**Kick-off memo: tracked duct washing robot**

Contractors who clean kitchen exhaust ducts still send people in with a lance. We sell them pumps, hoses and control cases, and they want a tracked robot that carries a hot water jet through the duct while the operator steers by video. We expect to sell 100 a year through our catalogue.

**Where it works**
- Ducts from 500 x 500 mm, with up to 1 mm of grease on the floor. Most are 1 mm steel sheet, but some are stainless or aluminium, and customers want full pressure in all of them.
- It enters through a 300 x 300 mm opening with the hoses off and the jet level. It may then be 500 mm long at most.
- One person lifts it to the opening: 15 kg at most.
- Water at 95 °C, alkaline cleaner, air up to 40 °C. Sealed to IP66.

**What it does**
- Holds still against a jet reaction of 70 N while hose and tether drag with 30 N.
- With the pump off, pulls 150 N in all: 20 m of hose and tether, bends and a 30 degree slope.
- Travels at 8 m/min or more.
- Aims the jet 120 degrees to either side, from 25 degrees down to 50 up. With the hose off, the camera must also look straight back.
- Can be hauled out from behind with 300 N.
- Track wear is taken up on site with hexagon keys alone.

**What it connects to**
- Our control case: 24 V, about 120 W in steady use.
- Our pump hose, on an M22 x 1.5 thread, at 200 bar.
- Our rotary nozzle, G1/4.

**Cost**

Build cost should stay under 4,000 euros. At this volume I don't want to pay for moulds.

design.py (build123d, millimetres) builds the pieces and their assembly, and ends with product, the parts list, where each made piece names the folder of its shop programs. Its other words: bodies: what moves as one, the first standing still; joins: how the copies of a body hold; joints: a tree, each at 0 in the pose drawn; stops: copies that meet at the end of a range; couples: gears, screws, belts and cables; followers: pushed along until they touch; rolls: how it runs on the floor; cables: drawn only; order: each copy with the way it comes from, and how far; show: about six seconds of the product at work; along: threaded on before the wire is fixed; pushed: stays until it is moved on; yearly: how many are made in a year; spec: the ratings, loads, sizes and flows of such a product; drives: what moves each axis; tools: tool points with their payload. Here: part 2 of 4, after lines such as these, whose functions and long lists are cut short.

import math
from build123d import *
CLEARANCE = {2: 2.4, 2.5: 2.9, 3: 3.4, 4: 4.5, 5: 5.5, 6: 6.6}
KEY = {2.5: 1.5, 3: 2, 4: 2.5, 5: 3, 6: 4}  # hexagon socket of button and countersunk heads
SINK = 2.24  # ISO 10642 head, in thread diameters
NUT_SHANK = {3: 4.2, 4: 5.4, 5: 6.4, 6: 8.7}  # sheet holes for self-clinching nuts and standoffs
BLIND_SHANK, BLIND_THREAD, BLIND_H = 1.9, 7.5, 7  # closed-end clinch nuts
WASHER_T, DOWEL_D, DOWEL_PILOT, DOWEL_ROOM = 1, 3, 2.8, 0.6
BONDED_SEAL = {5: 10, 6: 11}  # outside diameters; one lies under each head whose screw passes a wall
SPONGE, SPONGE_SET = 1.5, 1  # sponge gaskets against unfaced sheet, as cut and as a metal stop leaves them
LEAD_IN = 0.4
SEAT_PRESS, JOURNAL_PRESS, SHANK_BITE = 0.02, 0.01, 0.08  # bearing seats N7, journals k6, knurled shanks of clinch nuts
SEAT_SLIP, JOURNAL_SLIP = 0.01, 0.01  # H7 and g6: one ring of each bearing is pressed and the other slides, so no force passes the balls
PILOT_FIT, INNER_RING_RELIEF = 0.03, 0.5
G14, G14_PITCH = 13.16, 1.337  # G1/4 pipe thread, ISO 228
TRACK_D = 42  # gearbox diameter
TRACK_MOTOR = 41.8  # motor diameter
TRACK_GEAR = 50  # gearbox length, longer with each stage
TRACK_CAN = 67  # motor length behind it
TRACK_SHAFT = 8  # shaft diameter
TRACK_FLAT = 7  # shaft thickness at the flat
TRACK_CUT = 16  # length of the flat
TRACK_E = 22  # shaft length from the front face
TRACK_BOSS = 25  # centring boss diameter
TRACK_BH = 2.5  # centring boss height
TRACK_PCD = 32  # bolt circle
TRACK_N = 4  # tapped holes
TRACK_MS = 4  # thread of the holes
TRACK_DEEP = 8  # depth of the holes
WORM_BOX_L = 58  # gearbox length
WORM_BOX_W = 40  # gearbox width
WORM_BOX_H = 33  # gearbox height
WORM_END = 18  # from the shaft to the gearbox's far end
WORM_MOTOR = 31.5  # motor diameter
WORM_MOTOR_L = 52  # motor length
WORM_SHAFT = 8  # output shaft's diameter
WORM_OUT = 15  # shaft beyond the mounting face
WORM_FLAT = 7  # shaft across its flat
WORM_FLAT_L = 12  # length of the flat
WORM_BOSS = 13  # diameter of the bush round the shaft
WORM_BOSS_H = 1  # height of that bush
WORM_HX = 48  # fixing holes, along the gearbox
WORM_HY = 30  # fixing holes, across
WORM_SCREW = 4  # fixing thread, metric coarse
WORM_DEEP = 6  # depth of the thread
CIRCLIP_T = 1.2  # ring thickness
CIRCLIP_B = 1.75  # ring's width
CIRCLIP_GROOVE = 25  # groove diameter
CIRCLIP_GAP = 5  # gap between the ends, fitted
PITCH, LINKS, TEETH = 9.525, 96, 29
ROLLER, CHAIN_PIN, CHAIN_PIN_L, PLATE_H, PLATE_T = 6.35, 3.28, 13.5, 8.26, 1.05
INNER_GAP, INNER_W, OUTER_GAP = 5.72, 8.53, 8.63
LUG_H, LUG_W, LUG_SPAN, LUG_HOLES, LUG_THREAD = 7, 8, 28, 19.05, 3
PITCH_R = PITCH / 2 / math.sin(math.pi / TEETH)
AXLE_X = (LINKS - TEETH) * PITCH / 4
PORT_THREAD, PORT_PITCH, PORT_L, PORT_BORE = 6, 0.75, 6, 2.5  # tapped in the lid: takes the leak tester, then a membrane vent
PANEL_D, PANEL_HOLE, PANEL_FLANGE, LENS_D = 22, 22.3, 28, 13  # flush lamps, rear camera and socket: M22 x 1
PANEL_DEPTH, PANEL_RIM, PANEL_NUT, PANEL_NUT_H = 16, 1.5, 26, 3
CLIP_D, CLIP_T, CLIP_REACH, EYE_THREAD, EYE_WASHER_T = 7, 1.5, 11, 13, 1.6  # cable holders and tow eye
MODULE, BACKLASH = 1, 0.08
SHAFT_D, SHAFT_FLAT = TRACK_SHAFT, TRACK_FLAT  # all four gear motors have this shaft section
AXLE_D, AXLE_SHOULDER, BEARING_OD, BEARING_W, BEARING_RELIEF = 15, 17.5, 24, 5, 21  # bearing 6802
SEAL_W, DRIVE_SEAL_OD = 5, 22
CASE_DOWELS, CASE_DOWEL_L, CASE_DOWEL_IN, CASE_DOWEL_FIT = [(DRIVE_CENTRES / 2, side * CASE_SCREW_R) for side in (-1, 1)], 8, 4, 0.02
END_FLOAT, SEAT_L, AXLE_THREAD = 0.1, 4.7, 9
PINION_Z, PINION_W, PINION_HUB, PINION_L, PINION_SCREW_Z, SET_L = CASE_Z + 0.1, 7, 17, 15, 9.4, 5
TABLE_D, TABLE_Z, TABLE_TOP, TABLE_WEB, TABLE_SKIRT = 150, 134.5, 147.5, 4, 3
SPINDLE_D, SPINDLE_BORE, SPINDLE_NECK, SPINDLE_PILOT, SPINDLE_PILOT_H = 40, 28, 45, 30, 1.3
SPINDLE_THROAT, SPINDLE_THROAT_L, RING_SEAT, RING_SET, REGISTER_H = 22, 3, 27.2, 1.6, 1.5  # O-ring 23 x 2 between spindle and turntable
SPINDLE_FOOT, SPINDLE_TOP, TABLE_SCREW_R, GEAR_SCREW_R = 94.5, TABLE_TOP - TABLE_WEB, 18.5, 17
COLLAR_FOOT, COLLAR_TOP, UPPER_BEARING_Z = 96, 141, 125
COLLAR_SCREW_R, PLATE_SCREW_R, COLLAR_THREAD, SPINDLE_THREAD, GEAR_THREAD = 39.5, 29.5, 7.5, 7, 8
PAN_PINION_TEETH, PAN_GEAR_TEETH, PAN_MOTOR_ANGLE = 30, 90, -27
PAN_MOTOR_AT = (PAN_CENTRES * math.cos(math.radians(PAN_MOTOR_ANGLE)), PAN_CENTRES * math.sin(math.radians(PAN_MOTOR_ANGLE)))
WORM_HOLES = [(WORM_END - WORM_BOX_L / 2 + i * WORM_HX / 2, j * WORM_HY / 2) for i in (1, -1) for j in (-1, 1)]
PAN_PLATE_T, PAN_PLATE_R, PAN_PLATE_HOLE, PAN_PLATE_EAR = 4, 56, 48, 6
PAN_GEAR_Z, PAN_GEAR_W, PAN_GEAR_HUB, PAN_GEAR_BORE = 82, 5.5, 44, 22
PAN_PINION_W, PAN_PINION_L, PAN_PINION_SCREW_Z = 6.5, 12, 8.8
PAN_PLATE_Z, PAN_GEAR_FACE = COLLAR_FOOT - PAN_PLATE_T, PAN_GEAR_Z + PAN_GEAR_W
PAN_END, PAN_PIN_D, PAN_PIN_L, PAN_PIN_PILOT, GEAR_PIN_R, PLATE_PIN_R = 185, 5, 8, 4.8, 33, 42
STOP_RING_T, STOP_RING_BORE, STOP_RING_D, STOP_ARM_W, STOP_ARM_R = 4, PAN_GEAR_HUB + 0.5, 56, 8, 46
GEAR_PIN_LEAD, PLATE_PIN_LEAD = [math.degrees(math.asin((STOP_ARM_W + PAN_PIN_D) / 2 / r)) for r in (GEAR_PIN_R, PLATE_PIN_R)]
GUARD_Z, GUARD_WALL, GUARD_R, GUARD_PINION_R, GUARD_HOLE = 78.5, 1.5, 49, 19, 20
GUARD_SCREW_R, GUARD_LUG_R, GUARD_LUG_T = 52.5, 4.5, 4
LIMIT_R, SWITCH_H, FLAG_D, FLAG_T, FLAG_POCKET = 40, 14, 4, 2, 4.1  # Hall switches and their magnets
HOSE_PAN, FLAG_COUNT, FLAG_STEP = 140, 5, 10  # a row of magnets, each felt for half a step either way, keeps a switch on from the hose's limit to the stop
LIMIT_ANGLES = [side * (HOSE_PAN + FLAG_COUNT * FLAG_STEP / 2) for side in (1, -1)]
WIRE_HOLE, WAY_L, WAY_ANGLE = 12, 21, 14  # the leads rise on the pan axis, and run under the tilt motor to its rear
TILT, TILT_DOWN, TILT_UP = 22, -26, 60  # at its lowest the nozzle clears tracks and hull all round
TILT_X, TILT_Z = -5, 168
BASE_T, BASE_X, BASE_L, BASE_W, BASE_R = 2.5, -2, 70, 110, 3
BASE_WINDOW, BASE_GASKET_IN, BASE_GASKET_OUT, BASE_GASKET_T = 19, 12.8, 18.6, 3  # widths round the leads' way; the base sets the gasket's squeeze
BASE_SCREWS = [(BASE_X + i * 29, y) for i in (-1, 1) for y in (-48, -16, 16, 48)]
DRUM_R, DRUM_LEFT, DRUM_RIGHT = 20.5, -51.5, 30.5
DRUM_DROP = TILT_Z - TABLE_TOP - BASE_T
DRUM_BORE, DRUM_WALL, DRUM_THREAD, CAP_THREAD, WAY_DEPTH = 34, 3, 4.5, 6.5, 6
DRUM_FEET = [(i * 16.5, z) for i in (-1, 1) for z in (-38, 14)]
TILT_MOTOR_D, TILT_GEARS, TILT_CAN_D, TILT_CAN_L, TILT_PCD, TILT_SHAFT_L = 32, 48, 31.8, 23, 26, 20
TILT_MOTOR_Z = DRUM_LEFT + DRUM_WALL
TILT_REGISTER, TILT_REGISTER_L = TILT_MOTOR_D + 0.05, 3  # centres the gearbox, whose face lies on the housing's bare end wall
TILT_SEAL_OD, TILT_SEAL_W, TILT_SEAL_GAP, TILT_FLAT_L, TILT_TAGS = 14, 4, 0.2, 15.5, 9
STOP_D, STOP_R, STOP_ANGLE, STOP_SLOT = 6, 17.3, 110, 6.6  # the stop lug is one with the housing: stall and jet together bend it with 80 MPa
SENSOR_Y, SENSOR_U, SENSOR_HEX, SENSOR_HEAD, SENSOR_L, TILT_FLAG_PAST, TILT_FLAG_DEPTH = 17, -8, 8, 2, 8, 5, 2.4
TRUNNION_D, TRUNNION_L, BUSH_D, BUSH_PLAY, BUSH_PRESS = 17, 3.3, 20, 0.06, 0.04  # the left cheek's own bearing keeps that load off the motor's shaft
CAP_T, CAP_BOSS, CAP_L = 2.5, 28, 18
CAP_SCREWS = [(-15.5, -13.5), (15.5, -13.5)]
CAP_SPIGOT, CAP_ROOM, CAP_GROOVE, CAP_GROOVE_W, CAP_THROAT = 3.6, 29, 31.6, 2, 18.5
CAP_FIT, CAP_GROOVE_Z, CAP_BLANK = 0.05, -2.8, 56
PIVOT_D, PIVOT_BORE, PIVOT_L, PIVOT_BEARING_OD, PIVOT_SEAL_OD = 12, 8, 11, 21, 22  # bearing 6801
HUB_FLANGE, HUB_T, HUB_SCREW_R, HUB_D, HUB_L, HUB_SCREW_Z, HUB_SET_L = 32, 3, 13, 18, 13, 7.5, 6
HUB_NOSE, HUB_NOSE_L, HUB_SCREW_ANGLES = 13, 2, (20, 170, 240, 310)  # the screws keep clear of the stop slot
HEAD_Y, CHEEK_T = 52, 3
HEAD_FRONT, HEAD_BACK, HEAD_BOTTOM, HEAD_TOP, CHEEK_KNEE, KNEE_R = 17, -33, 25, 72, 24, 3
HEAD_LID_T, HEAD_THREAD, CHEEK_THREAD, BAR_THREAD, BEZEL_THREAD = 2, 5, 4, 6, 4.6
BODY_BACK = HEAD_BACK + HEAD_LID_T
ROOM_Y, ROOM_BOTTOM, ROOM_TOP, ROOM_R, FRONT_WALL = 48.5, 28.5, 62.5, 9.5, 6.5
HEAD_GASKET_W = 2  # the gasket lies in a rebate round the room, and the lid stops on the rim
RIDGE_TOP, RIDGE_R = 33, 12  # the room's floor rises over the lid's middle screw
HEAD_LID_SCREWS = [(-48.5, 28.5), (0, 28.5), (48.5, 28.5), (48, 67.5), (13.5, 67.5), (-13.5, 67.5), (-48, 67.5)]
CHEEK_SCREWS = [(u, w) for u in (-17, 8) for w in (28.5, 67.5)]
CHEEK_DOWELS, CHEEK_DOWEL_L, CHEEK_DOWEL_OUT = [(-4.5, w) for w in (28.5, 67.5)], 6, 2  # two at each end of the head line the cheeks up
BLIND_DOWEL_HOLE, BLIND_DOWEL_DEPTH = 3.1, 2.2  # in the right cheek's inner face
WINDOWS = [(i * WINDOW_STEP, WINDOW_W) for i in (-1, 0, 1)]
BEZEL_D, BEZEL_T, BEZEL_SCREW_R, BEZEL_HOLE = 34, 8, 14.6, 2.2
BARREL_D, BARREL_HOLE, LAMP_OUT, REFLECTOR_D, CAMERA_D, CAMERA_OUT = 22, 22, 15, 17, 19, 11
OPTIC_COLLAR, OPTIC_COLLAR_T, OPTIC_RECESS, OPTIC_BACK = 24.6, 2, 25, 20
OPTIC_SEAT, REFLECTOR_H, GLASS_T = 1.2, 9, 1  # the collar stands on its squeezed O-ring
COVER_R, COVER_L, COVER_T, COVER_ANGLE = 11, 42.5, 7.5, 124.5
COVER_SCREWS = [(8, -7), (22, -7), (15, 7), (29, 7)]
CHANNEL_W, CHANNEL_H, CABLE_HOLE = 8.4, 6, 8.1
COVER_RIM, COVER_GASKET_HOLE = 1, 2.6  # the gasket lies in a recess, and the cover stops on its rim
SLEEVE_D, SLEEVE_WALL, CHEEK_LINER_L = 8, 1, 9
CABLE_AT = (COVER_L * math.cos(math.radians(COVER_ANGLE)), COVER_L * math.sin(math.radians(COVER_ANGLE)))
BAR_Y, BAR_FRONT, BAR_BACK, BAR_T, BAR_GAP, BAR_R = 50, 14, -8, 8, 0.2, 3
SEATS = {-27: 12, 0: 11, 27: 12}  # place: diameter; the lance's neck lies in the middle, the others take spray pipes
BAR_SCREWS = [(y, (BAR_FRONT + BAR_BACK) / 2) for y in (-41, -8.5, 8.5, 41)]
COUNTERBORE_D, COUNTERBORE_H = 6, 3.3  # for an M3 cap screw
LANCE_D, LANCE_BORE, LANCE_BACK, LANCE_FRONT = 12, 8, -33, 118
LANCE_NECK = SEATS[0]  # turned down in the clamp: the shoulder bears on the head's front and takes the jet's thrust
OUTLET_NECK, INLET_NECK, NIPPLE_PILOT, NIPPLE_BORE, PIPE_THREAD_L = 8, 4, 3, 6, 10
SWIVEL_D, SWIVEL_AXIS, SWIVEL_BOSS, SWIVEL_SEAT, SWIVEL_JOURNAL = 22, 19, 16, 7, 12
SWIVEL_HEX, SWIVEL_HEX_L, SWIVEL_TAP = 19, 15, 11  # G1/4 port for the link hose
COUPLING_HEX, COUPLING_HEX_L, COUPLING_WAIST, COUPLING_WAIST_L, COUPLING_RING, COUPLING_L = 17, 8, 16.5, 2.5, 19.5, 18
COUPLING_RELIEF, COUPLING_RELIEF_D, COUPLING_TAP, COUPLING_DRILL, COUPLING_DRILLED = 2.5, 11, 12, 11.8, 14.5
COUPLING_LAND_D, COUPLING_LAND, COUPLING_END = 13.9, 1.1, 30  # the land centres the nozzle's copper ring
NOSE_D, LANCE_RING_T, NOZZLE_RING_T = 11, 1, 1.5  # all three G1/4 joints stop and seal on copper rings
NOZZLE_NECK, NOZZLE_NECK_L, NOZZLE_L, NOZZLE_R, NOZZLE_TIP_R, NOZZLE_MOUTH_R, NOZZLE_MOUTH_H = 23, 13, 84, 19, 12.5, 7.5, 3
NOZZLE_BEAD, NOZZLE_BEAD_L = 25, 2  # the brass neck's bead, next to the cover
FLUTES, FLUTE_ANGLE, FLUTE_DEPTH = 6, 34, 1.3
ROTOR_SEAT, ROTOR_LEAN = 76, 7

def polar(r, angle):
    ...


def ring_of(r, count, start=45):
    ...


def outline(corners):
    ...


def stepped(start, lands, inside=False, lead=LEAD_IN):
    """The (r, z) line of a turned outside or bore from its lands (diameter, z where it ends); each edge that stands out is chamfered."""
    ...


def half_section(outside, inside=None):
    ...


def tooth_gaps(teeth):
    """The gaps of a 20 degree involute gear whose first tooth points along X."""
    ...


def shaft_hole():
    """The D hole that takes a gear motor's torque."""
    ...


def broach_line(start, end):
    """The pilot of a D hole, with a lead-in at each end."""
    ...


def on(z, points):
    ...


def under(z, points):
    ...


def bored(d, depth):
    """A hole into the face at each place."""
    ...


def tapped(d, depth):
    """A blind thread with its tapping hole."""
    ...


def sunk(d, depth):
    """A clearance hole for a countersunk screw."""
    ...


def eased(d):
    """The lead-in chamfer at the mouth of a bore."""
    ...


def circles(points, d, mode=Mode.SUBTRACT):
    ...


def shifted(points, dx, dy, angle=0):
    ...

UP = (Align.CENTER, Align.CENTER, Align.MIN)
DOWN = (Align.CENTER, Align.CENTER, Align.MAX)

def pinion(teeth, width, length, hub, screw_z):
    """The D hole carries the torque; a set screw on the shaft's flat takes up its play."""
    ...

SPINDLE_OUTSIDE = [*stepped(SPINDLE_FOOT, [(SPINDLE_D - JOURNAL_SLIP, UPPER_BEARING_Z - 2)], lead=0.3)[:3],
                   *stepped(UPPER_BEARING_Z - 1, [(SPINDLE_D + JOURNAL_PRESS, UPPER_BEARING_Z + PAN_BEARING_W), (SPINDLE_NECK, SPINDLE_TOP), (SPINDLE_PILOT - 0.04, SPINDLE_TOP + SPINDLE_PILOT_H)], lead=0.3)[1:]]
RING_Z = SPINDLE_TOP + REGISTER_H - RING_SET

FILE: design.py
TABLE_SCREWS = ring_of(TABLE_SCREW_R, 4, 45 - WAY_ANGLE)  # the base gasket lies between two of them
SPINDLE_INSIDE = stepped(SPINDLE_FOOT, [(SPINDLE_BORE, RING_Z - SPINDLE_THROAT_L), (SPINDLE_THROAT, RING_Z), (RING_SEAT, SPINDLE_TOP + SPINDLE_PILOT_H)], True, 0.3)


def make_spindle():
    section = half_section(SPINDLE_OUTSIDE, SPINDLE_INSIDE)
    with BuildPart() as spindle:
        revolve(section, Axis.Z)
        with on(SPINDLE_TOP, TABLE_SCREWS):
            tapped(4, SPINDLE_THREAD)
        with under(SPINDLE_FOOT, ring_of(GEAR_SCREW_R, 4)):
            tapped(3, GEAR_THREAD)
    return spindle.part


TABLE_OUTSIDE = stepped(TABLE_Z, [(TABLE_D, TABLE_TOP)], lead=0.5)
TABLE_INSIDE = stepped(TABLE_Z, [(TABLE_D - 2 * TABLE_SKIRT, SPINDLE_TOP), (SPINDLE_PILOT, SPINDLE_TOP + REGISTER_H), (WIRE_HOLE, TABLE_TOP)], True)


def make_turntable():
    """Its skirt sheds water over the collar and the lip seal."""
    section = half_section(TABLE_OUTSIDE, TABLE_INSIDE)
    with BuildPart() as table:
        revolve(section, Axis.Z)
        with on(TABLE_TOP, TABLE_SCREWS):
            sunk(4, TABLE_WEB)
        with on(TABLE_TOP, BASE_SCREWS):
            bored(4, TABLE_WEB)
    return table.part


PAN_GEAR_TOP = COLLAR_FOOT - END_FLOAT
PAN_GEAR_OUTSIDE = stepped(PAN_GEAR_Z, [(MODULE * (PAN_GEAR_TEETH + 2), PAN_GEAR_FACE), (PAN_GEAR_HUB, PAN_GEAR_TOP)], lead=0.3)
PAN_GEAR_INSIDE = stepped(PAN_GEAR_Z, [(PAN_GEAR_BORE, SPINDLE_FOOT), (SPINDLE_D + 0.04, PAN_GEAR_TOP)], True)
PAN_FLAGS = [polar(LIMIT_R, FLAG_STEP * (k - (FLAG_COUNT - 1) / 2)) for k in range(FLAG_COUNT)]


def make_pan_gear():
    """Screwed to the spindle's foot; its hub keeps the lower bearing."""
    section, gaps = half_section(PAN_GEAR_OUTSIDE, PAN_GEAR_INSIDE), tooth_gaps(PAN_GEAR_TEETH)
    with BuildPart() as gear:
        revolve(section, Axis.Z)
        extrude(Pos(0, 0, PAN_GEAR_Z) * gaps, amount=PAN_GEAR_W, mode=Mode.SUBTRACT)
        with on(SPINDLE_FOOT, ring_of(GEAR_SCREW_R, 4)):
            bored(CLEARANCE[3], SPINDLE_FOOT - PAN_GEAR_Z)
        with under(PAN_GEAR_Z, ring_of(GEAR_SCREW_R, 4)):
            bored(COUNTERBORE_D, COUNTERBORE_H)
        with on(PAN_GEAR_FACE, PAN_FLAGS):
            bored(FLAG_POCKET, FLAG_T)
        with on(PAN_GEAR_FACE, [(GEAR_PIN_R, 0)]):
            bored(PAN_PIN_D - SEAT_PRESS, PAN_GEAR_W)
    return gear.part


def make_stop_ring():
    """Rides loose on the pan gear's hub; its arm points aft."""
    with BuildPart() as ring:
        with BuildSketch() as flat:
            Circle(STOP_RING_D / 2)
            Rectangle(STOP_ARM_R, STOP_ARM_W, align=(Align.MAX, Align.CENTER))
            fillet(flat.vertices().filter_by_position(Axis.X, -STOP_ARM_R, 0), 1.5)
            Circle(STOP_RING_BORE / 2, mode=Mode.SUBTRACT)
        extrude(amount=STOP_RING_T)
    return ring.part


def make_pan_pinion():
    return pinion(PAN_PINION_TEETH, PAN_PINION_W, PAN_PINION_L, PINION_HUB, PAN_PINION_SCREW_Z)


WORM_SCREWS = shifted(WORM_HOLES, *PAN_MOTOR_AT, -90)
LIMITS = [polar(LIMIT_R, a) for a in LIMIT_ANGLES]
PLATE_PINS = [polar(PLATE_PIN_R, side * (PAN_END + GEAR_PIN_LEAD + PLATE_PIN_LEAD)) for side in (1, -1)]
GUARD_SCREWS = ring_of(GUARD_SCREW_R, 4, 0)[1:]


def make_pan_plate():
    """Hangs the pan motor, both limit switches and the stop pins under the collar, and roofs the gears."""
    shape = outline([(0, 0, PAN_PLATE_R), *[(x, y, PAN_PLATE_EAR) for x, y in WORM_SCREWS[1::2]]])
    with BuildPart() as plate:
        with BuildSketch():
            add(shape)
            Circle(PAN_PLATE_HOLE / 2, mode=Mode.SUBTRACT)
            circles([PAN_MOTOR_AT], PINION_HUB + 2)
        extrude(amount=PAN_PLATE_T)
        with under(0, WORM_SCREWS):
            sunk(4, PAN_PLATE_T)
        with under(0, ring_of(PLATE_SCREW_R, 4)):
            sunk(3, PAN_PLATE_T)
        for points, d in ((LIMITS, 5), (PLATE_PINS, PAN_PIN_D - SEAT_PRESS), (GUARD_SCREWS, 3)):
            with under(0, points):
                bored(d, PAN_PLATE_T)
    return plate.part


def make_gear_guard():
    """A cup under the pan plate keeps the leads off gears and stop; the turret's leads rise through its middle."""
    height = PAN_PLATE_Z - GUARD_Z
    rim, room = [outline([(0, 0, GUARD_R - inset), (*PAN_MOTOR_AT, GUARD_PINION_R - inset)]) for inset in (0, GUARD_WALL)]
    with BuildPart() as guard:
        extrude(rim, amount=height)
        with on(height, GUARD_SCREWS):
            Cylinder(GUARD_LUG_R, GUARD_LUG_T, align=DOWN)
            bored(CLEARANCE[3], GUARD_LUG_T)
        extrude(Pos(0, 0, GUARD_WALL) * room, amount=height, mode=Mode.SUBTRACT)
        with under(0, [(0, 0)]):
            bored(GUARD_HOLE, GUARD_WALL)
            eased(GUARD_HOLE)
    return guard.part


# ================================================================ tilt
BASE_FEET = [(TILT_X + x, -z) for x, z in DRUM_FEET]
DRUM_OUTLINE = [(0, 0, DRUM_R), (-DRUM_R, -DRUM_DROP, 0), (DRUM_R, -DRUM_DROP, 0)]
DRUM_INSIDE = [(TILT_REGISTER / 2, TILT_MOTOR_Z), *stepped(TILT_MOTOR_Z, [(TILT_REGISTER, TILT_MOTOR_Z + TILT_REGISTER_L), (DRUM_BORE, DRUM_RIGHT)], True)[2:]]
DRUM_FOOT = Plane((-TILT_X, -DRUM_DROP, 0), x_dir=(1, 0, 0), z_dir=(0, 1, 0))
SENSOR_ANGLE = round(math.degrees(math.atan2(HEAD_BOTTOM - WASHER_T - SENSOR_HEAD, SENSOR_U)))
TILT_FLAG_ANGLES = (SENSOR_ANGLE + TILT_DOWN - TILT_FLAG_PAST, SENSOR_ANGLE + TILT_UP + TILT_FLAG_PAST)
TILT_FLAGS = [Rot(0, 0, angle) * Location((DRUM_R, 0, -SENSOR_Y), (0, 90, 0)) for angle in TILT_FLAG_ANGLES]


def cable_way(width):
    """A slot from the pan axis to behind the tilt motor, seen from above."""
    return outline([(0, 0, width / 2), (*polar(WAY_L, -90 - WAY_ANGLE), width / 2)])


def make_turret_base():
    window = cable_way(BASE_WINDOW)
    with BuildPart() as base:
        with BuildSketch():
            with Locations((BASE_X, 0)):
                RectangleRounded(BASE_L, BASE_W, BASE_R)
            add(window, mode=Mode.SUBTRACT)
            circles(BASE_SCREWS, CLEARANCE[4])
        extrude(amount=BASE_T)
        with under(0, BASE_FEET):
            sunk(3, BASE_T)
    return base.part


def make_base_gasket():
    """Lies in the base's window, and seals the leads' way between turntable and tilt housing."""
    outside, inside = cable_way(BASE_GASKET_OUT), cable_way(BASE_GASKET_IN)
    with BuildPart() as gasket:
        with BuildSketch():
            add(outside)
            add(inside, mode=Mode.SUBTRACT)
        extrude(amount=BASE_GASKET_T)
    return gasket.part


def make_tilt_housing():
    """The slot in its foot and the base's window give the leads a way 12 wide and 4.5 high or more, under the motor."""
    shape, room, way = outline(DRUM_OUTLINE), half_section(DRUM_INSIDE), cable_way(WIRE_HOLE)
    with BuildPart() as housing:
        extrude(Pos(0, 0, DRUM_LEFT) * shape, amount=DRUM_RIGHT - DRUM_LEFT)
        with BuildSketch(Plane.XY.offset(DRUM_LEFT)):
            Circle(TRUNNION_D / 2)
            circles([polar(STOP_R, STOP_ANGLE)], STOP_D, Mode.ADD)
        extrude(amount=-TRUNNION_L)
        revolve(room, Axis.Z, mode=Mode.SUBTRACT)
        with on(DRUM_RIGHT, CAP_SCREWS):
            tapped(3, CAP_THREAD)
        with under(DRUM_LEFT - TRUNNION_L, [(0, 0)]):
            bored(TILT_SEAL_OD, TRUNNION_L + DRUM_WALL)
            eased(TILT_SEAL_OD)
        with under(DRUM_LEFT, ring_of(TILT_PCD / 2, 4)):
            sunk(3, DRUM_WALL)
        with Locations(*[Location((x, -DRUM_DROP, z), (90, 0, 0)) for x, z in DRUM_FEET]):
            tapped(3, DRUM_THREAD)
        extrude(DRUM_FOOT * way, amount=WAY_DEPTH, mode=Mode.SUBTRACT)
        with Locations(*TILT_FLAGS):
            bored(FLAG_POCKET, TILT_FLAG_DEPTH)
    return housing.part


CAP_BEARING_Z = CAP_L - SEAL_W - BEARING_W


def cap_outside(flange, groove=True):
    spigot = DRUM_BORE - CAP_FIT
    lands = [(spigot, CAP_GROOVE_Z), (CAP_GROOVE, CAP_GROOVE_Z + CAP_GROOVE_W)] if groove else []
    return stepped(-CAP_SPIGOT, [*lands, (spigot, 0), (flange, CAP_T), (CAP_BOSS, CAP_L)], lead=0.1)


CAP_INSIDE = [*stepped(-CAP_SPIGOT, [(CAP_ROOM, -1)], True)[:2], (CAP_ROOM / 2, -1), *stepped(5, [(CAP_THROAT, CAP_BEARING_Z), (PIVOT_BEARING_OD, CAP_L - SEAL_W), (PIVOT_SEAL_OD, CAP_L)], True)[1:]]


def make_tilt_cap():
    """Closes the housing on an O-ring, and carries the hollow pivot's bearing and seal in its boss."""
    section, shape = half_section(cap_outside(CAP_BLANK), CAP_INSIDE), outline(DRUM_OUTLINE)
    with BuildPart() as cap:
        revolve(section, Axis.Z)
        extrude(shape, amount=CAP_L, both=True, mode=Mode.INTERSECT)
        with on(CAP_T, CAP_SCREWS):
            bored(CLEARANCE[3], CAP_T)
    return cap.part


PIVOT_OUTSIDE = stepped(-HUB_T - PIVOT_L, [(PIVOT_D - JOURNAL_SLIP, -HUB_T), (CAP_BOSS, 0), (PIVOT_D - PILOT_FIT, CHEEK_T)], lead=0.3)
PIVOT_INSIDE = stepped(-HUB_T - PIVOT_L, [(PIVOT_BORE, CHEEK_T)], True, 0.6)


def make_hollow_pivot():
    """Welded tight to the right cheek, round its flange and round its pilot's end, which is dressed flush under the cover's gasket; it slides into its bearing by hand."""
    section = half_section(PIVOT_OUTSIDE, PIVOT_INSIDE)
    with BuildPart() as pivot:
        revolve(section, Axis.Z)
    return pivot.part


BUSH_OUTSIDE = stepped(0, [(BUSH_D + BUSH_PRESS, CHEEK_T)], lead=0.3)
BUSH_INSIDE = stepped(0, [(TRUNNION_D + BUSH_PLAY, CHEEK_T)], True, 0.3)


def make_cheek_bush():
    """Pressed into the left cheek; it runs, greased, on the housing's trunnion."""
    section = half_section(BUSH_OUTSIDE, BUSH_INSIDE)
    with BuildPart() as bush:
        revolve(section, Axis.Z)
    return bush.part


HUB_OUTSIDE = stepped(-HUB_NOSE_L, [(HUB_NOSE, 0), (HUB_FLANGE, HUB_T), (HUB_D, HUB_L)], lead=0.3)
HUB_INSIDE = broach_line(-HUB_NOSE_L, HUB_L)
HUB_TAPS, HUB_SCREWS = [[polar(HUB_SCREW_R, side * a) for a in HUB_SCREW_ANGLES] for side in (1, -1)]


def make_tilt_hub():
    """Centres itself on the tilt motor's shaft, and passes only torque to the left cheek; from tempered bar (600 MPa), as the motor's limit of 10 N m presses the flat with 300 MPa."""
    section, hole = half_section(HUB_OUTSIDE, HUB_INSIDE), shaft_hole()
    with BuildPart() as hub:
        revolve(section, Axis.Z)
        extrude(hole, amount=HUB_L, both=True, mode=Mode.SUBTRACT)
        with on(HUB_T, HUB_SCREWS):
            bored(CLEARANCE[3], HUB_T)
        with Locations(Location((HUB_D / 2, 0, HUB_SCREW_Z), (0, 90, 0))):
            bored(5, HUB_D / 2)
    return hub.part


# ================================================================ head
CHEEK_OUTLINE = [(0, 0, HEAD_FRONT), (HEAD_FRONT, HEAD_TOP, 0), (HEAD_BACK, HEAD_TOP, 0), (HEAD_BACK + KNEE_R, CHEEK_KNEE, KNEE_R)]
COVER_TAPS = shifted(COVER_SCREWS, 0, 0, COVER_ANGLE)
BEZEL_SCREWS = [p for y, w in WINDOWS for p in shifted(ring_of(BEZEL_SCREW_R, 4), y, w)]
HEAD_ROOM = [(ROOM_R - ROOM_Y, ROOM_BOTTOM + ROOM_R, ROOM_R), (0, RIDGE_TOP - RIDGE_R, -RIDGE_R), (ROOM_Y - ROOM_R, ROOM_BOTTOM + ROOM_R, ROOM_R),
             (ROOM_Y - ROOM_R, ROOM_TOP - ROOM_R, ROOM_R), (ROOM_R - ROOM_Y, ROOM_TOP - ROOM_R, ROOM_R)]
HEAD_REBATE = [(y, w, r + HEAD_GASKET_W) for y, w, r in HEAD_ROOM]


def make_right_cheek():
    """Dowelled to the head and welded along its top, front and bottom, dressed flush; the back edge, beside the lid's gasket, has no bead."""
    shape = outline(CHEEK_OUTLINE)
    with BuildPart() as cheek:
        extrude(shape, amount=CHEEK_T)
        for points, d in (([(0, 0)], PIVOT_D), ([CABLE_AT], CABLE_HOLE), (COVER_TAPS, 2.5)):
            with on(CHEEK_T, points):
                bored(d, CHEEK_T)
        with under(0, [(0, 0)]):
            eased(PIVOT_D)
        with on(CHEEK_T, [(0, 0)]):  # groove for the seal weld round the pivot's pilot
            eased(PIVOT_D)
        with under(0, CHEEK_DOWELS):
            bored(BLIND_DOWEL_HOLE, BLIND_DOWEL_DEPTH)
    return cheek.part


def make_cheek_liner():
    """A sleeve, bedded in epoxy after welding, seals the cable's way across the joint between right cheek and head."""
    with BuildPart() as sleeve:
        with BuildSketch():
            Circle(SLEEVE_D / 2)
            Circle(SLEEVE_D / 2 - SLEEVE_WALL, mode=Mode.SUBTRACT)
        extrude(amount=CHEEK_LINER_L)
    return sleeve.part


def make_left_cheek():
    shape = outline(CHEEK_OUTLINE)
    overrun = math.degrees((STOP_SLOT - STOP_D) / 2 / STOP_R)
    with BuildPart() as cheek:
        with BuildSketch():
            add(shape)
            with BuildLine(mode=Mode.PRIVATE) as way:  # the stop lug's slot ends the tilt both ways
                CenterArc((0, 0), STOP_R, STOP_ANGLE - TILT_UP + overrun, TILT_UP - TILT_DOWN - 2 * overrun)
            SlotArc(way.edge(), STOP_SLOT, mode=Mode.SUBTRACT)
            circles(CHEEK_SCREWS, CLEARANCE[3])
        extrude(amount=CHEEK_T)
        for points, d in (([(0, 0)], BUSH_D), (HUB_TAPS, 3), (CHEEK_DOWELS, DOWEL_D + CASE_DOWEL_FIT)):
            with on(CHEEK_T, points):
                bored(d, CHEEK_T)
        with under(0, [(0, 0)]):
            eased(BUSH_D)
    return cheek.part


def head_face():
    """The head's section, with the three seats in its top."""
    with BuildSketch() as face:
        with Locations((0, HEAD_BOTTOM)):
            Rectangle(2 * HEAD_Y, HEAD_TOP - HEAD_BOTTOM, align=(Align.CENTER, Align.MIN))
        for y, d in SEATS.items():
            circles([(y, HEAD_TOP)], d)
    return face.sketch


SENSOR_SEAT = Location((SENSOR_Y, HEAD_BOTTOM, SENSOR_U), (90, 0, 0))


def make_head_body():
    """X across the robot, Y is W, Z is U."""
    shape, room, rebate = head_face(), outline(HEAD_ROOM), outline(HEAD_REBATE)
    with BuildPart() as body:
        extrude(Pos(0, 0, BODY_BACK) * shape, amount=HEAD_FRONT - BODY_BACK)
        extrude(Pos(0, 0, BODY_BACK) * room, amount=HEAD_FRONT - FRONT_WALL - BODY_BACK, mode=Mode.SUBTRACT)
        extrude(Pos(0, 0, BODY_BACK) * rebate, amount=SPONGE_SET, mode=Mode.SUBTRACT)
        with on(HEAD_FRONT, WINDOWS):
            bored(BARREL_HOLE, FRONT_WALL)
        with on(HEAD_FRONT, BEZEL_SCREWS):
            tapped(2, BEZEL_THREAD)
        with under(BODY_BACK, HEAD_LID_SCREWS):
            tapped(3, HEAD_THREAD)
        with Locations(*[Location((y, HEAD_TOP, u), (-90, 0, 0)) for y, u in BAR_SCREWS]):
            tapped(3, BAR_THREAD)
        with Locations(*[Location((HEAD_Y, w, u), (0, 90, 0)) for u, w in CHEEK_SCREWS]):
            tapped(3, CHEEK_THREAD)
        with Locations(*[Location((side * HEAD_Y, w, u), (0, side * 90, 0)) for side in (-1, 1) for u, w in CHEEK_DOWELS]):
            bored(DOWEL_D - SEAT_PRESS, CHEEK_DOWEL_L - CHEEK_DOWEL_OUT + DOWEL_ROOM)
        with Locations(Location((-HEAD_Y, CABLE_AT[1], CABLE_AT[0]), (0, -90, 0))):
            bored(CABLE_HOLE, ROOM_R)
        with Locations(SENSOR_SEAT):
            bored(5, RIDGE_TOP - HEAD_BOTTOM)
    return body.part


def make_head_lid():
    shape = head_face()
    with BuildPart() as lid:
        with BuildSketch():
            add(shape)
            Rectangle(2 * HEAD_Y - 0.6, 3 * HEAD_TOP, mode=Mode.INTERSECT)
            circles([(y, HEAD_TOP) for y in SEATS], LANCE_D + 0.6)
            circles(HEAD_LID_SCREWS, CLEARANCE[3])
        extrude(amount=HEAD_LID_T)
    return lid.part


def make_head_gasket():
    """Self-adhesive, so that it stays in its rebate."""
    rebate, room = outline(HEAD_REBATE), outline(HEAD_ROOM)
    with BuildPart() as gasket:
        with BuildSketch():
            add(rebate)
            add(room, mode=Mode.SUBTRACT)
        extrude(amount=SPONGE)
    return gasket.part


COVER_OUTLINE = [(0, 0, COVER_R), (COVER_L, 0, COVER_R)]
COVER_RECESS = [(x, y, r - COVER_RIM) for x, y, r in COVER_OUTLINE]
CHANNEL = [(0, 0, CHANNEL_W / 2), (COVER_L, 0, CHANNEL_W / 2)]

def make_cable_cover():
    """Leads the head's cable from the hollow pivot up the right cheek."""
    shape, recess, channel = outline(COVER_OUTLINE), outline(COVER_RECESS), outline(CHANNEL)
    with BuildPart() as cover:
        extrude(shape, amount=COVER_T)
        chamfer(cover.edges().group_by(Axis.Z)[-1], LEAD_IN)
        extrude(recess, amount=SPONGE_SET, mode=Mode.SUBTRACT)
        extrude(channel, amount=CHANNEL_H, mode=Mode.SUBTRACT)
        with on(COVER_T, COVER_SCREWS):
            sunk(2.5, COVER_T)
    return cover.part


def make_cover_gasket():
    shape, channel = outline(COVER_RECESS), outline(CHANNEL)
    with BuildPart() as gasket:
        with BuildSketch():
            add(shape)
            add(channel, mode=Mode.SUBTRACT)
            circles(COVER_SCREWS, COVER_GASKET_HOLE)
        extrude(amount=SPONGE)
    return gasket.part


BEZEL_OUTSIDE = stepped(0, [(BEZEL_D, BEZEL_T)], lead=0.5)
BEZEL_INSIDE = stepped(0, [(OPTIC_RECESS, OPTIC_COLLAR_T + OPTIC_SEAT), (BARREL_D + 0.2, BEZEL_T)], True, 0.3)


def make_bezel():
    """Presses the collar of a lamp or of the camera onto its O-ring."""
    section = half_section(BEZEL_OUTSIDE, BEZEL_INSIDE)
    with BuildPart() as bezel:
        revolve(section, Axis.Z)
        with on(BEZEL_T, ring_of(BEZEL_SCREW_R, 4)):
            bored(BEZEL_HOLE, BEZEL_T)
    return bezel.part


BAR_OUTLINE = [(-BAR_Y, 0, 0), (BAR_Y, 0, 0), (BAR_Y - BAR_R, BAR_T - BAR_R, BAR_R), (BAR_R - BAR_Y, BAR_T - BAR_R, BAR_R)]


def make_clamp_bar():
    """Unhardened, so that it cannot crack in the wash. The inner screws stand close beside the lance and squeeze it; the ends come down on the head."""
    shape = outline(BAR_OUTLINE)
    with BuildPart() as bar:
        with BuildSketch(Plane.XY.offset(BAR_BACK)):
            add(shape)
            for y, d in SEATS.items():
                circles([(y, -BAR_GAP)], d)
        extrude(amount=BAR_FRONT - BAR_BACK)
        with Locations(*[Location((y, BAR_T, u), (-90, 0, 0)) for y, u in BAR_SCREWS]):
            bored(CLEARANCE[3], BAR_T)
            bored(COUNTERBORE_D, COUNTERBORE_H)
    return bar.part


# ================================================================ lance
LANCE_L = LANCE_FRONT - LANCE_BACK
LANCE_OUTSIDE = [(LANCE_NECK / 2, 0), (LANCE_NECK / 2, HEAD_FRONT - LANCE_BACK), (LANCE_D / 2, HEAD_FRONT - LANCE_BACK), (LANCE_D / 2, LANCE_L)]


def make_lance_tube():
    section = half_section(LANCE_OUTSIDE, [(LANCE_BORE / 2, 0), (LANCE_BORE / 2, LANCE_L)])
    with BuildPart() as tube:
        revolve(section, Axis.Z)
    return tube.part


NIPPLE_REACH = COUPLING_DRILLED - LANCE_RING_T


def nipple_outside(d, neck):
    return stepped(-NIPPLE_PILOT, [(LANCE_BORE - 0.3, 0), (d, neck), (G14, neck + PIPE_THREAD_L), (NOSE_D, neck + NIPPLE_REACH)], lead=0.3)


def nipple(d, neck):
    """A G1/4 end that is welded to the lance."""
    section = half_section(nipple_outside(d, neck), [(NIPPLE_BORE / 2, -NIPPLE_PILOT), (NIPPLE_BORE / 2, neck + NIPPLE_REACH)])
    with BuildPart() as end:
        revolve(section, Axis.Z)
    return end.part


def make_outlet_nipple():
    return nipple(LANCE_D, OUTLET_NECK)


def make_inlet_nipple():
    return nipple(LANCE_NECK, INLET_NECK)


COUPLING_THREAD_Z = COUPLING_L + COUPLING_LAND + COUPLING_RELIEF
COUPLING_INSIDE = [(G14 / 2, 0), (G14 / 2, COUPLING_TAP), (COUPLING_DRILL / 2, COUPLING_TAP), (COUPLING_DRILL / 2, COUPLING_DRILLED), (NIPPLE_BORE / 2, COUPLING_DRILLED), (NIPPLE_BORE / 2, COUPLING_END)]


def coupling_outside(grooves=True):
    """Hexagon blank, waist, ring, the copper ring's land, relief and thread."""
    waist, land = COUPLING_HEX_L + COUPLING_WAIST_L, COUPLING_L + COUPLING_LAND
    body, thread_end = stepped(0, [(COUPLING_RING, COUPLING_L)]), stepped(land, [(G14, COUPLING_END)], lead=0.8)[2:]
    neck = [(COUPLING_RING / 2, COUPLING_HEX_L), (COUPLING_WAIST / 2, COUPLING_HEX_L), (COUPLING_WAIST / 2, waist), (COUPLING_RING / 2, waist)]
    relief = [(COUPLING_RELIEF_D / 2, land), (COUPLING_RELIEF_D / 2, COUPLING_THREAD_Z), (G14 / 2, COUPLING_THREAD_Z)]
    return [*body[:2], *neck * grooves, *body[2:], (COUPLING_LAND_D / 2, COUPLING_L), (COUPLING_LAND_D / 2, land), *(relief if grooves else [(G14 / 2, land)]), *thread_end]


def make_coupling():
    section = half_section(coupling_outside(), COUPLING_INSIDE)
    with BuildPart() as coupling:
        revolve(section, Axis.Z)
        with BuildSketch():
            Circle(COUPLING_HEX)
            RegularPolygon(COUPLING_HEX / 2, 6, major_radius=False, mode=Mode.SUBTRACT)
        extrude(amount=COUPLING_HEX_L, mode=Mode.SUBTRACT)
    return coupling.part


# ================================================================ bought: screws, nuts, rings
def screw(head, d, length, key, key_top, key_depth):
    tip = 0.12 * d
    section = half_section([(d / 2 - tip, -length), (d / 2, tip - length), *head])
    with BuildPart() as part:
        revolve(section, Axis.Z)
        with BuildSketch(Plane.XY.offset(key_top)):
            if key:
                RegularPolygon(key / 2, 6, major_radius=False)
            else:
                Rectangle(d, 0.22 * d)
                Rectangle(0.22 * d, d)
        extrude(amount=-key_depth, mode=Mode.SUBTRACT)
    return part.part


def make_button_screw(d, length):  # ISO 7380
    r, h = 0.95 * d, 0.55 * d
    return screw([(d / 2, 0), (r, 0), (r, 0.15 * h), (0.9 * r, 0.42 * h), (0.7 * r, 0.75 * h), (0.42 * r, h)], d, length, KEY[d], h, 0.65 * h)


def make_cap_screw(d, length):  # ISO 4762
    r = 0.75 * d + 0.5
    return screw([(d / 2, 0), (r, 0), (r, 0.9 * d), (0.9 * r, d)], d, length, d / 2 + 1, d, 0.55 * d)


def make_sunk_screw(d, length):  # ISO 10642
    return screw([(d / 2, (1 - SINK) * d / 2), (SINK * d / 2, 0)], d, length, KEY[d], 0, 0.44 * d)


def make_pan_screw(d, length):  # ISO 7045
    h = {2: 1.6, 3: 2.4, 6: 4.6}[d]
    r = {2: 2, 3: 2.8, 6: 6}[d]
    return screw([(d / 2, 0), (r, 0), (r, 0.45 * h), (0.85 * r, 0.8 * h), (0.6 * r, h)], d, length, None, h, 0.6 * h)


def make_set_screw(d, length):  # ISO 4026
    return screw([(d / 2, 0)], d, length, d / 2, 0, 0.4 * d)


def make_vent_screw():
    """A membrane under the head lets air through, and neither water nor oil."""
    with BuildPart() as vent:
        add(make_button_screw(PORT_THREAD, PORT_L))
        with under(-PORT_L, [(0, 0)]):
            bored(PORT_BORE, PORT_L)
    return vent.part


def make_ring(bore, outside, width):
    """A washer, a standoff or, without a bore, a magnet or a dowel."""
    with BuildPart() as ring:
        Cylinder(outside / 2, width, align=UP)
        if bore:
            Hole(bore / 2)
        else:
            chamfer(ring.edges().filter_by(GeomType.CIRCLE), 0.2)
    return ring.part


def make_nut(d, flats, height):
    with BuildPart() as nut:
        with BuildSketch():
            RegularPolygon(flats / 2, 6, major_radius=False)
            Circle(d / 2, mode=Mode.SUBTRACT)
        extrude(amount=height)
    return nut.part


def make_lock_nut():  # ISO 7040 M6
    with BuildPart() as nut:
        with BuildSketch():
            RegularPolygon(5, 6, major_radius=False)
        extrude(amount=5.2)
        Cylinder(4.5, 7, align=UP)
        Hole(3)
    return nut.part


def make_bonded_seal(d):
    return make_ring(d + 0.4, BONDED_SEAL[d], WASHER_T)


def make_clinch_nut(d):
    body, height = {5: (8.7, 2), 6: (11, 4)}[d]
    with BuildPart() as nut:
        Cylinder(body / 2, height, align=UP)
        Cylinder(NUT_SHANK[d] / 2, 0.9, align=DOWN)
        Hole(d / 2)
    return nut.part


def make_blind_nut(d):
    """A closed-end self-clinching nut keeps the hull tight."""
    with BuildPart() as nut:
        Cylinder(d / 2 + 2, BLIND_H, align=UP)
        Cylinder((NUT_SHANK[d] + SHANK_BITE) / 2, BLIND_SHANK, align=DOWN)
        with under(-BLIND_SHANK, [(0, 0)]):
            bored(d, BLIND_THREAD)
    return nut.part


def make_o_ring(bore, cord):
    with BuildPart() as ring:
        Torus((bore + cord) / 2, cord / 2)
    return ring.part


def make_bearing_ring(bore, outside, width):
    section = half_section(stepped(0, [(outside, width)], lead=0.3), stepped(0, [(bore, width)], True, 0.3))
    with BuildPart() as ring:
        revolve(section, Axis.Z)
    return ring.part


def make_lip_seal(d, outside, width):
    """The closed side lies on z = 0; the open side, packed with grease, faces the water, which presses the sprung lip onto the shaft."""
    r, h = d / 2, (outside - d) / 2
    shape = [(0.93, 0), (1, 0.1), (1, 0.9), (0.93, 1), (0.74, 1), (0.72, 0.28), (0.4, 0.28), (0.45, 0.85), (0.3, 0.95), (0, 0.72), (0.22, 0.28), (0, 0.12), (0, 0.04), (0.25, 0)]
    with BuildPart() as seal:
        with BuildSketch(Plane.XZ):
            Polygon(*[(r + a * h, b * width) for a, b in shape], align=None)
        revolve(axis=Axis.Z)
    return seal.part


def make_circlip_ring():
    with BuildPart() as ring:
        with BuildSketch():
            Circle(CIRCLIP_GROOVE / 2)  # it presses on the groove's floor
            Circle(CIRCLIP_GROOVE / 2 - CIRCLIP_B, mode=Mode.SUBTRACT)
            Rectangle(CIRCLIP_GAP, CIRCLIP_GROOVE, align=(Align.CENTER, Align.MAX), mode=Mode.SUBTRACT)
        extrude(amount=CIRCLIP_T)
    return ring.part


def make_tow_eye():  # eye bolt M6
    with BuildPart() as eye:
        Cylinder(3, EYE_THREAD, align=DOWN)
        Cylinder(10, 2.7, align=UP)
        with Locations((0, 0, 2.7)):
            Cone(9.8, 2.2, 3.3, align=UP)
        with Locations(Location((0, 0, 18), (90, 0, 0))):
            Torus(14, 4)
    return eye.part


def make_cable_holder():
    """A nylon loop on a threaded insert; its origin is the screw."""
    with BuildPart() as holder:
        with BuildSketch(Plane.XZ):
            with Locations((-CLIP_REACH, CLIP_D / 2 + CLIP_T)):
                Circle(CLIP_D / 2 + CLIP_T)
            with Locations((-CLIP_REACH, 0)):
                Rectangle(CLIP_REACH + 4.5, CLIP_D, align=Align.MIN)
            circles([(-CLIP_REACH, CLIP_D / 2 + CLIP_T)], CLIP_D)
        extrude(amount=4.5, both=True)
        Hole(2.5)
    return holder.part


# ================================================================ bought: chain
def chain_links():
    """Each link's place, clockwise from the top of the idler; X along the link, Y outward."""
    run, wrap, pins = 2 * AXLE_X / PITCH, TEETH / 2, []
    for s in range(LINKS):
        side, s = (1, s) if s < run + wrap else (-1, s - run - wrap)
        if s <= run:
            pins.append(Vector(s * PITCH - AXLE_X, PITCH_R) * side)
        else:
            pins.append((Vector(AXLE_X, 0) + Vector(polar(PITCH_R, 90 - (s - run) * 360 / TEETH))) * side)
    return [Location((p + q) / 2, (0, 0, math.degrees(math.atan2(q.Y - p.Y, q.X - p.X)))) for p, q in zip(pins, pins[1:] + pins[:1])]


CLEAT_SEATS = [link * Location((0, LUG_H, 0), (-90, 0, 0)) for link in chain_links()[::2]]


def make_chain():
    pins = [(-PITCH / 2, 0), (PITCH / 2, 0)]
    with BuildPart() as inner:
        with BuildSketch():
            SlotCenterToCenter(PITCH, PLATE_H)
        extrude(amount=INNER_W / 2, both=True)
        Box(3 * PITCH, 2 * PLATE_H, INNER_GAP, mode=Mode.SUBTRACT)
        with Locations(*pins):
            Cylinder(ROLLER / 2, INNER_GAP)
            Hole(CHAIN_PIN / 2 + 0.1)
    with BuildPart() as outer:
        with BuildSketch(Plane.XY.offset(OUTER_GAP / 2)):
            SlotCenterToCenter(PITCH, PLATE_H)
            Rectangle(LUG_W, LUG_H, align=(Align.CENTER, Align.MIN))
        extrude(amount=PLATE_T)
        with Locations((0, LUG_H, OUTER_GAP / 2)):
            Box(LUG_W, PLATE_T, (LUG_SPAN - OUTER_GAP) / 2, align=(Align.CENTER, Align.MAX, Align.MIN))
        with Locations(Location((0, LUG_H, LUG_HOLES / 2), (-90, 0, 0))):  # a drawn and tapped collar in each lug
            Cylinder(2.3, LUG_THREAD, align=DOWN)
            bored(3, LUG_THREAD)
        mirror(about=Plane.XY)
        with Locations(*pins):
            Cylinder(CHAIN_PIN / 2, CHAIN_PIN_L)
    return Part(Compound([(inner if k % 2 else outer).part.solid().moved(place) for k, place in enumerate(chain_links())]).wrapped)


# ================================================================ bought: gear motors; the mounting face lies on z = 0, the shaft points to +z
def make_track_gearbox():
    with BuildPart() as box:
        with Locations((0, 0, -TRACK_GEAR / 2)):
            Cylinder(TRACK_D / 2, TRACK_GEAR)
        chamfer(box.edges(), 0.4)
        with BuildSketch(Plane.XY.offset(-TRACK_DEEP - 1), Plane.XY.offset(2 - TRACK_GEAR)):
            Circle(TRACK_D / 2)
            Circle(TRACK_D / 2 - 0.4, mode=Mode.SUBTRACT)
        extrude(amount=0.5, mode=Mode.SUBTRACT)  # joints of front cover, ring gear and motor flange
        with Locations((0, 0, TRACK_BH / 2)):
            Cylinder(TRACK_BOSS / 2, TRACK_BH)
        with PolarLocations(TRACK_PCD / 2, TRACK_N, 45):
            Cylinder(TRACK_MS / 2, 2 * TRACK_DEEP, mode=Mode.SUBTRACT)
        Cylinder(TRACK_SHAFT / 2 + 0.1, 2 * TRACK_DEEP, mode=Mode.SUBTRACT)
    return box.part


def make_track_motor():
    end = -TRACK_GEAR - TRACK_CAN
    with BuildPart() as motor:
        with Locations((0, 0, end + TRACK_CAN / 2)):
            Cylinder(TRACK_MOTOR / 2, TRACK_CAN)
        fillet(motor.edges().group_by(Axis.Z)[0], TRACK_MOTOR * 0.03)
        with Locations((0, 0, end + TRACK_CAN * 0.45)):
            Cylinder(TRACK_MOTOR / 2 + 0.08, TRACK_CAN * 0.6)  # flux ring rolled round the can
        with Locations((0, 0, end - 1)):
            Cylinder(TRACK_MOTOR * 0.16, 2)  # rear bearing
        with Locations((TRACK_MOTOR * 0.33, 0, end - 2.5), (-TRACK_MOTOR * 0.33, 0, end - 2.5)):
            Box(0.5, TRACK_MOTOR * 0.09, 7)  # terminals
    return motor.part


def make_track_shaft():
    with BuildPart() as shaft:
        with Locations((0, 0, (TRACK_E - TRACK_DEEP) / 2)):
            Cylinder(TRACK_SHAFT / 2, TRACK_E + TRACK_DEEP)
        chamfer(shaft.edges().group_by(Axis.Z)[-1], 0.4)
        with Locations((TRACK_FLAT, 0, TRACK_E - TRACK_CUT / 2)):
            Box(TRACK_SHAFT, TRACK_SHAFT, TRACK_CUT, mode=Mode.SUBTRACT)  # the flat
    return shaft.part


def make_worm_gearbox():
    mid = WORM_END - WORM_BOX_L / 2
    with BuildPart() as gearbox:
        with Locations((mid, 0, -WORM_BOX_H / 2)):
            Box(WORM_BOX_L, WORM_BOX_W, WORM_BOX_H)
        fillet(gearbox.edges().filter_by(Axis.Z), 3)
        with BuildSketch(Plane.XY.offset(-2)):
            with Locations((mid, 0)):
                RectangleRounded(WORM_BOX_L, WORM_BOX_W, 3)
                RectangleRounded(WORM_BOX_L - 0.8, WORM_BOX_W - 0.8, 2.6, mode=Mode.SUBTRACT)
        extrude(amount=-0.4, mode=Mode.SUBTRACT)  # the joint under the cover plate
        with Locations((0, 0, WORM_BOSS_H / 2)):
            Cylinder(WORM_BOSS / 2, WORM_BOSS_H)
        with Locations((0, 0, -WORM_BOX_H / 2)):
            Cylinder(WORM_SHAFT / 2 + 0.05, 2 * WORM_BOX_H, mode=Mode.SUBTRACT)
        with Locations(*[(mid + x * WORM_HX / 2, y * WORM_HY / 2, -WORM_DEEP / 2) for x in (-1, 1) for y in (-1, 1)]):
            Cylinder(WORM_SCREW / 2, WORM_DEEP, mode=Mode.SUBTRACT)
    return gearbox.part


def make_worm_motor():
    back = WORM_END - WORM_BOX_L - WORM_MOTOR_L
    with BuildPart() as motor:
        with Locations(Location((back + WORM_MOTOR_L / 2, 0, -WORM_BOX_H / 2), (0, 90, 0))):
            Cylinder(WORM_MOTOR / 2, WORM_MOTOR_L)
        fillet(motor.faces().sort_by(Axis.X)[0].edges(), 1.5)
        with Locations(Location((back - 1.2, 0, -WORM_BOX_H / 2), (0, 90, 0))):
            Cylinder(WORM_MOTOR * 0.2, 2.4)  # the rear bearing
    return motor.part


def make_worm_tags():
    back = WORM_END - WORM_BOX_L - WORM_MOTOR_L
    with BuildPart() as tags:
        with Locations((back - 4, WORM_MOTOR * 0.33, -WORM_BOX_H / 2), (back - 4, -WORM_MOTOR * 0.33, -WORM_BOX_H / 2)):
            Box(8, 0.5, 2.8)
            Cylinder(0.6, 3, rotation=(90, 0, 0), mode=Mode.SUBTRACT)
    return tags.part


def make_worm_shaft():
    with BuildPart() as shaft:
        with Locations((0, 0, (WORM_OUT - WORM_BOX_H) / 2)):
            Cylinder(WORM_SHAFT / 2, WORM_OUT + WORM_BOX_H)
        chamfer(shaft.edges().filter_by(GeomType.CIRCLE), 0.4)
        with Locations((WORM_FLAT, 0, WORM_OUT - WORM_FLAT_L / 2)):
            Box(WORM_SHAFT, WORM_SHAFT, WORM_FLAT_L, mode=Mode.SUBTRACT)
    return shaft.part


def make_tilt_motor():
    """Planetary gearbox and motor can, with the two terminals."""
    with BuildPart() as motor:
        Cylinder(TILT_MOTOR_D / 2, TILT_GEARS, align=DOWN)
        with Locations((0, 0, -TILT_GEARS)):
            Cylinder(TILT_CAN_D / 2, TILT_CAN_L, align=DOWN)
        fillet(motor.edges().group_by(Axis.Z)[0], 1.5)
        chamfer(motor.edges().group_by(Axis.Z)[-1], LEAD_IN)
        with Locations((0, 0, -TILT_GEARS - TILT_CAN_L)):
            Cylinder(4, 2, align=DOWN)
        with on(-TILT_GEARS - TILT_CAN_L, [(-TILT_TAGS, 0), (TILT_TAGS, 0)]):
            Box(0.5, 2.5, 4, align=DOWN)
        with on(0, ring_of(TILT_PCD / 2, 4)):
            bored(3, 6)
        bored(SHAFT_D + 0.1, SHAFT_D)
    return motor.part


def make_tilt_motor_shaft():
    with BuildPart() as shaft:
        with Locations((0, 0, -SHAFT_D)):
            Cylinder(SHAFT_D / 2, TILT_SHAFT_L + SHAFT_D, align=UP)
        chamfer(shaft.edges().group_by(Axis.Z)[-1], LEAD_IN)
        with Locations((SHAFT_FLAT, 0, TILT_SHAFT_L)):
            Box(SHAFT_D, SHAFT_D, TILT_FLAT_L, align=DOWN, mode=Mode.SUBTRACT)
    return shaft.part


# ================================================================ bought: lamps, cameras, switches, socket
def make_panel_body():
    """A flush lamp or camera; the camera is sold with a seal in its flange, like the socket."""
    section = half_section(stepped(-PANEL_DEPTH, [(PANEL_D, 0), (PANEL_FLANGE, PANEL_RIM)], lead=0.5))
    with BuildPart() as body:
        revolve(section, Axis.Z)
        with on(PANEL_RIM, [(0, 0)]):
            bored(LENS_D, PANEL_RIM)
    return body.part


def make_socket():
    section = half_section(stepped(-PANEL_DEPTH, [(PANEL_D, 0), (PANEL_FLANGE, 3), (PANEL_D + 2, 13)], lead=0.5))
    with BuildPart() as socket:
        revolve(section, Axis.Z)
        with on(13, [(0, 0)]):
            bored(19, 9)
        with on(4, ring_of(7, 12) + ring_of(3.5, 6) + [(0, 0)]):
            Cylinder(0.5, 6, align=UP)
        with on(4, [(0, 9.5)]):
            Box(2, 2, 9, align=UP)  # key
    return socket.part


def make_optic_barrel(d, out, window, depth):
    """The black barrel of a spot lamp or of the camera; z = 0 is the head's front face."""
    section = half_section(stepped(-OPTIC_BACK, [(BARREL_D - 0.5, OPTIC_SEAT), (OPTIC_COLLAR, OPTIC_SEAT + OPTIC_COLLAR_T), (BARREL_D, BEZEL_T), (d - 0.1, out)], lead=0.3))
    with BuildPart() as barrel:
        revolve(section, Axis.Z)
        with on(out, [(0, 0)]):
            bored(window, depth)
    return barrel.part


def make_reflector():
    with BuildPart() as reflector:
        Cylinder(REFLECTOR_D / 2, REFLECTOR_H, align=UP)
        with BuildSketch(Plane.XY.offset(1)):
            RegularPolygon(3, 12)
        with BuildSketch(Plane.XY.offset(REFLECTOR_H)):
            RegularPolygon(REFLECTOR_D / 2 - 0.4, 12)
        loft(mode=Mode.SUBTRACT)
        with Locations((0, 0, 1)):
            Cylinder(1.8, 1.5, align=UP)
    return reflector.part


def make_limit_switch():
    with BuildPart() as switch:
        with BuildSketch():
            RegularPolygon(3.5, 6, major_radius=False)
        extrude(amount=SWITCH_H)
        Cylinder(2.5, PAN_PLATE_T, align=DOWN)
    return switch.part


def make_tilt_sensor():
    """It senses through its head; the lead leaves the threaded end."""
    with BuildPart() as sensor:
        with BuildSketch():
            RegularPolygon(SENSOR_HEX / 2, 6, major_radius=False)
        extrude(amount=SENSOR_HEAD)
        Cylinder(2.5, SENSOR_L, align=DOWN)
    return sensor.part


# ================================================================ bought: swivel elbow and rotary nozzle
SWIVEL_STEM = Location((0, 0, SWIVEL_AXIS), (0, 90, 0))
STEM_END = SWIVEL_BOSS + 0.2 + SWIVEL_HEX_L


def make_swivel_body():
    """Screws onto the lance along Z; the stem turns in its boss, along X."""
    with BuildPart() as body:
        with BuildSketch(Plane.YZ):
            with Locations((0, SWIVEL_AXIS)):
                Circle(SWIVEL_D / 2)
            Rectangle(SWIVEL_D, SWIVEL_AXIS, align=(Align.CENTER, Align.MIN))
        extrude(amount=SWIVEL_D / 2, both=True)
        with Locations(SWIVEL_STEM * Pos(0, 0, SWIVEL_BOSS)):
            Cylinder(SWIVEL_D / 2 - 1, SWIVEL_BOSS, align=DOWN)
            bored(SWIVEL_JOURNAL + 0.05, SWIVEL_BOSS - SWIVEL_SEAT)
            bored(NIPPLE_BORE, SWIVEL_BOSS)
        with under(0, [(0, 0)]):
            bored(G14, COUPLING_TAP)
            bored(COUPLING_DRILL, COUPLING_DRILLED)
            bored(NIPPLE_BORE + 1, SWIVEL_AXIS + NIPPLE_BORE / 2 + 0.5)
    return body.part


def make_swivel_stem():
    with BuildPart() as stem:
        with BuildSketch(Plane.XY.offset(STEM_END)):
            RegularPolygon(SWIVEL_HEX / 2, 6, major_radius=False)
        extrude(amount=-SWIVEL_HEX_L)
        with on(STEM_END, [(0, 0)]):
            Cylinder(SWIVEL_JOURNAL / 2, STEM_END - SWIVEL_SEAT - 0.05, align=DOWN)
            bored(G14, SWIVEL_TAP)
            bored(COUPLING_DRILL, SWIVEL_TAP + G14_PITCH)
            bored(NIPPLE_BORE, STEM_END)
    return stem.part


NOZZLE_MOUTH = NOZZLE_L - NOZZLE_MOUTH_H
NOZZLE_CORE = [(NOZZLE_NECK / 2, NOZZLE_NECK_L + 2), (13, NOZZLE_NECK_L + 2), (13, 48), (7, NOZZLE_L - 6), (5, NOZZLE_L - 6), (5, NOZZLE_MOUTH)]


def make_nozzle_body():
    """Two slanted jets swirl the water in the chamber, and sweep the rotor round its ceramic seat."""
    neck = stepped(0, [(NOZZLE_NECK, NOZZLE_NECK_L - NOZZLE_BEAD_L), (NOZZLE_BEAD, NOZZLE_NECK_L)], lead=0.7)
    section = half_section([*neck, (NOZZLE_NECK / 2, NOZZLE_NECK_L), *NOZZLE_CORE],
                           [(G14 / 2, 0), (G14 / 2, 12), (4, 12), (4, 22), (0, 22), (0, 26), (9.5, 26), (9.5, 46), (4, ROTOR_SEAT - 2), (2, ROTOR_SEAT + 1), (3.5, NOZZLE_MOUTH)])
    with BuildPart() as body:
        revolve(section, Axis.Z)
        with PolarLocations(3, 2):
            with Locations(Location((0, 0, 20), (35, 0, 0))):
                Cylinder(1.5, 9, align=UP, mode=Mode.SUBTRACT)
        with Locations((0, 0, ROTOR_SEAT)):
            Sphere(3.05, mode=Mode.SUBTRACT)
    return body.part


def make_nozzle_rotor():
    with BuildPart() as rotor:
        with Locations(Location((0, 0, ROTOR_SEAT), (0, ROTOR_LEAN, 0))):
            Sphere(3)
            Cylinder(2, 20, align=DOWN)
            with Locations((0, 0, -20)):
                Cylinder(3.5, 24, align=DOWN)
                Cylinder(1.4, 24, align=DOWN, mode=Mode.SUBTRACT)
            Cylinder(0.7, 42, mode=Mode.SUBTRACT)
    return rotor.part


def make_nozzle_cover():
    with BuildPart() as cover:
        with BuildSketch(Plane.XZ):
            with BuildLine():
                Polyline((NOZZLE_NECK / 2, NOZZLE_NECK_L), *NOZZLE_CORE, (NOZZLE_MOUTH_R - 1, NOZZLE_MOUTH), (NOZZLE_MOUTH_R, NOZZLE_L), (NOZZLE_TIP_R - 2, NOZZLE_L))
                TangentArc((NOZZLE_TIP_R - 2, NOZZLE_L), (NOZZLE_TIP_R, NOZZLE_L - 1.7), tangent=(1, 0))
                ThreePointArc((NOZZLE_TIP_R, NOZZLE_L - 1.7), (NOZZLE_R - 1.5, 52), (NOZZLE_R, 19))
                ThreePointArc((NOZZLE_R, 19), (NOZZLE_R - 1.1, 15.4), (NOZZLE_R - 4, NOZZLE_NECK_L))
                Line((NOZZLE_R - 4, NOZZLE_NECK_L), (NOZZLE_NECK / 2, NOZZLE_NECK_L))
            make_face()
        revolve(axis=Axis.Z)
        with BuildPart(mode=Mode.PRIVATE) as flute:
            with BuildSketch(Plane.XZ):
                with BuildLine():
                    floor = ThreePointArc((NOZZLE_R - FLUTE_DEPTH, 21), (NOZZLE_R - 1.5 - FLUTE_DEPTH, 52), (NOZZLE_TIP_R + 0.6, NOZZLE_L - 8))
                    Polyline(floor @ 1, (NOZZLE_R + 2, NOZZLE_L - 3), (NOZZLE_R + 2, 18), floor @ 0)
                make_face()
            revolve(axis=Axis.Z, revolution_arc=FLUTE_ANGLE)
        with PolarLocations(0, FLUTES, 90 - FLUTE_ANGLE / 2):
            add(flute.part, mode=Mode.SUBTRACT)
    return cover.part
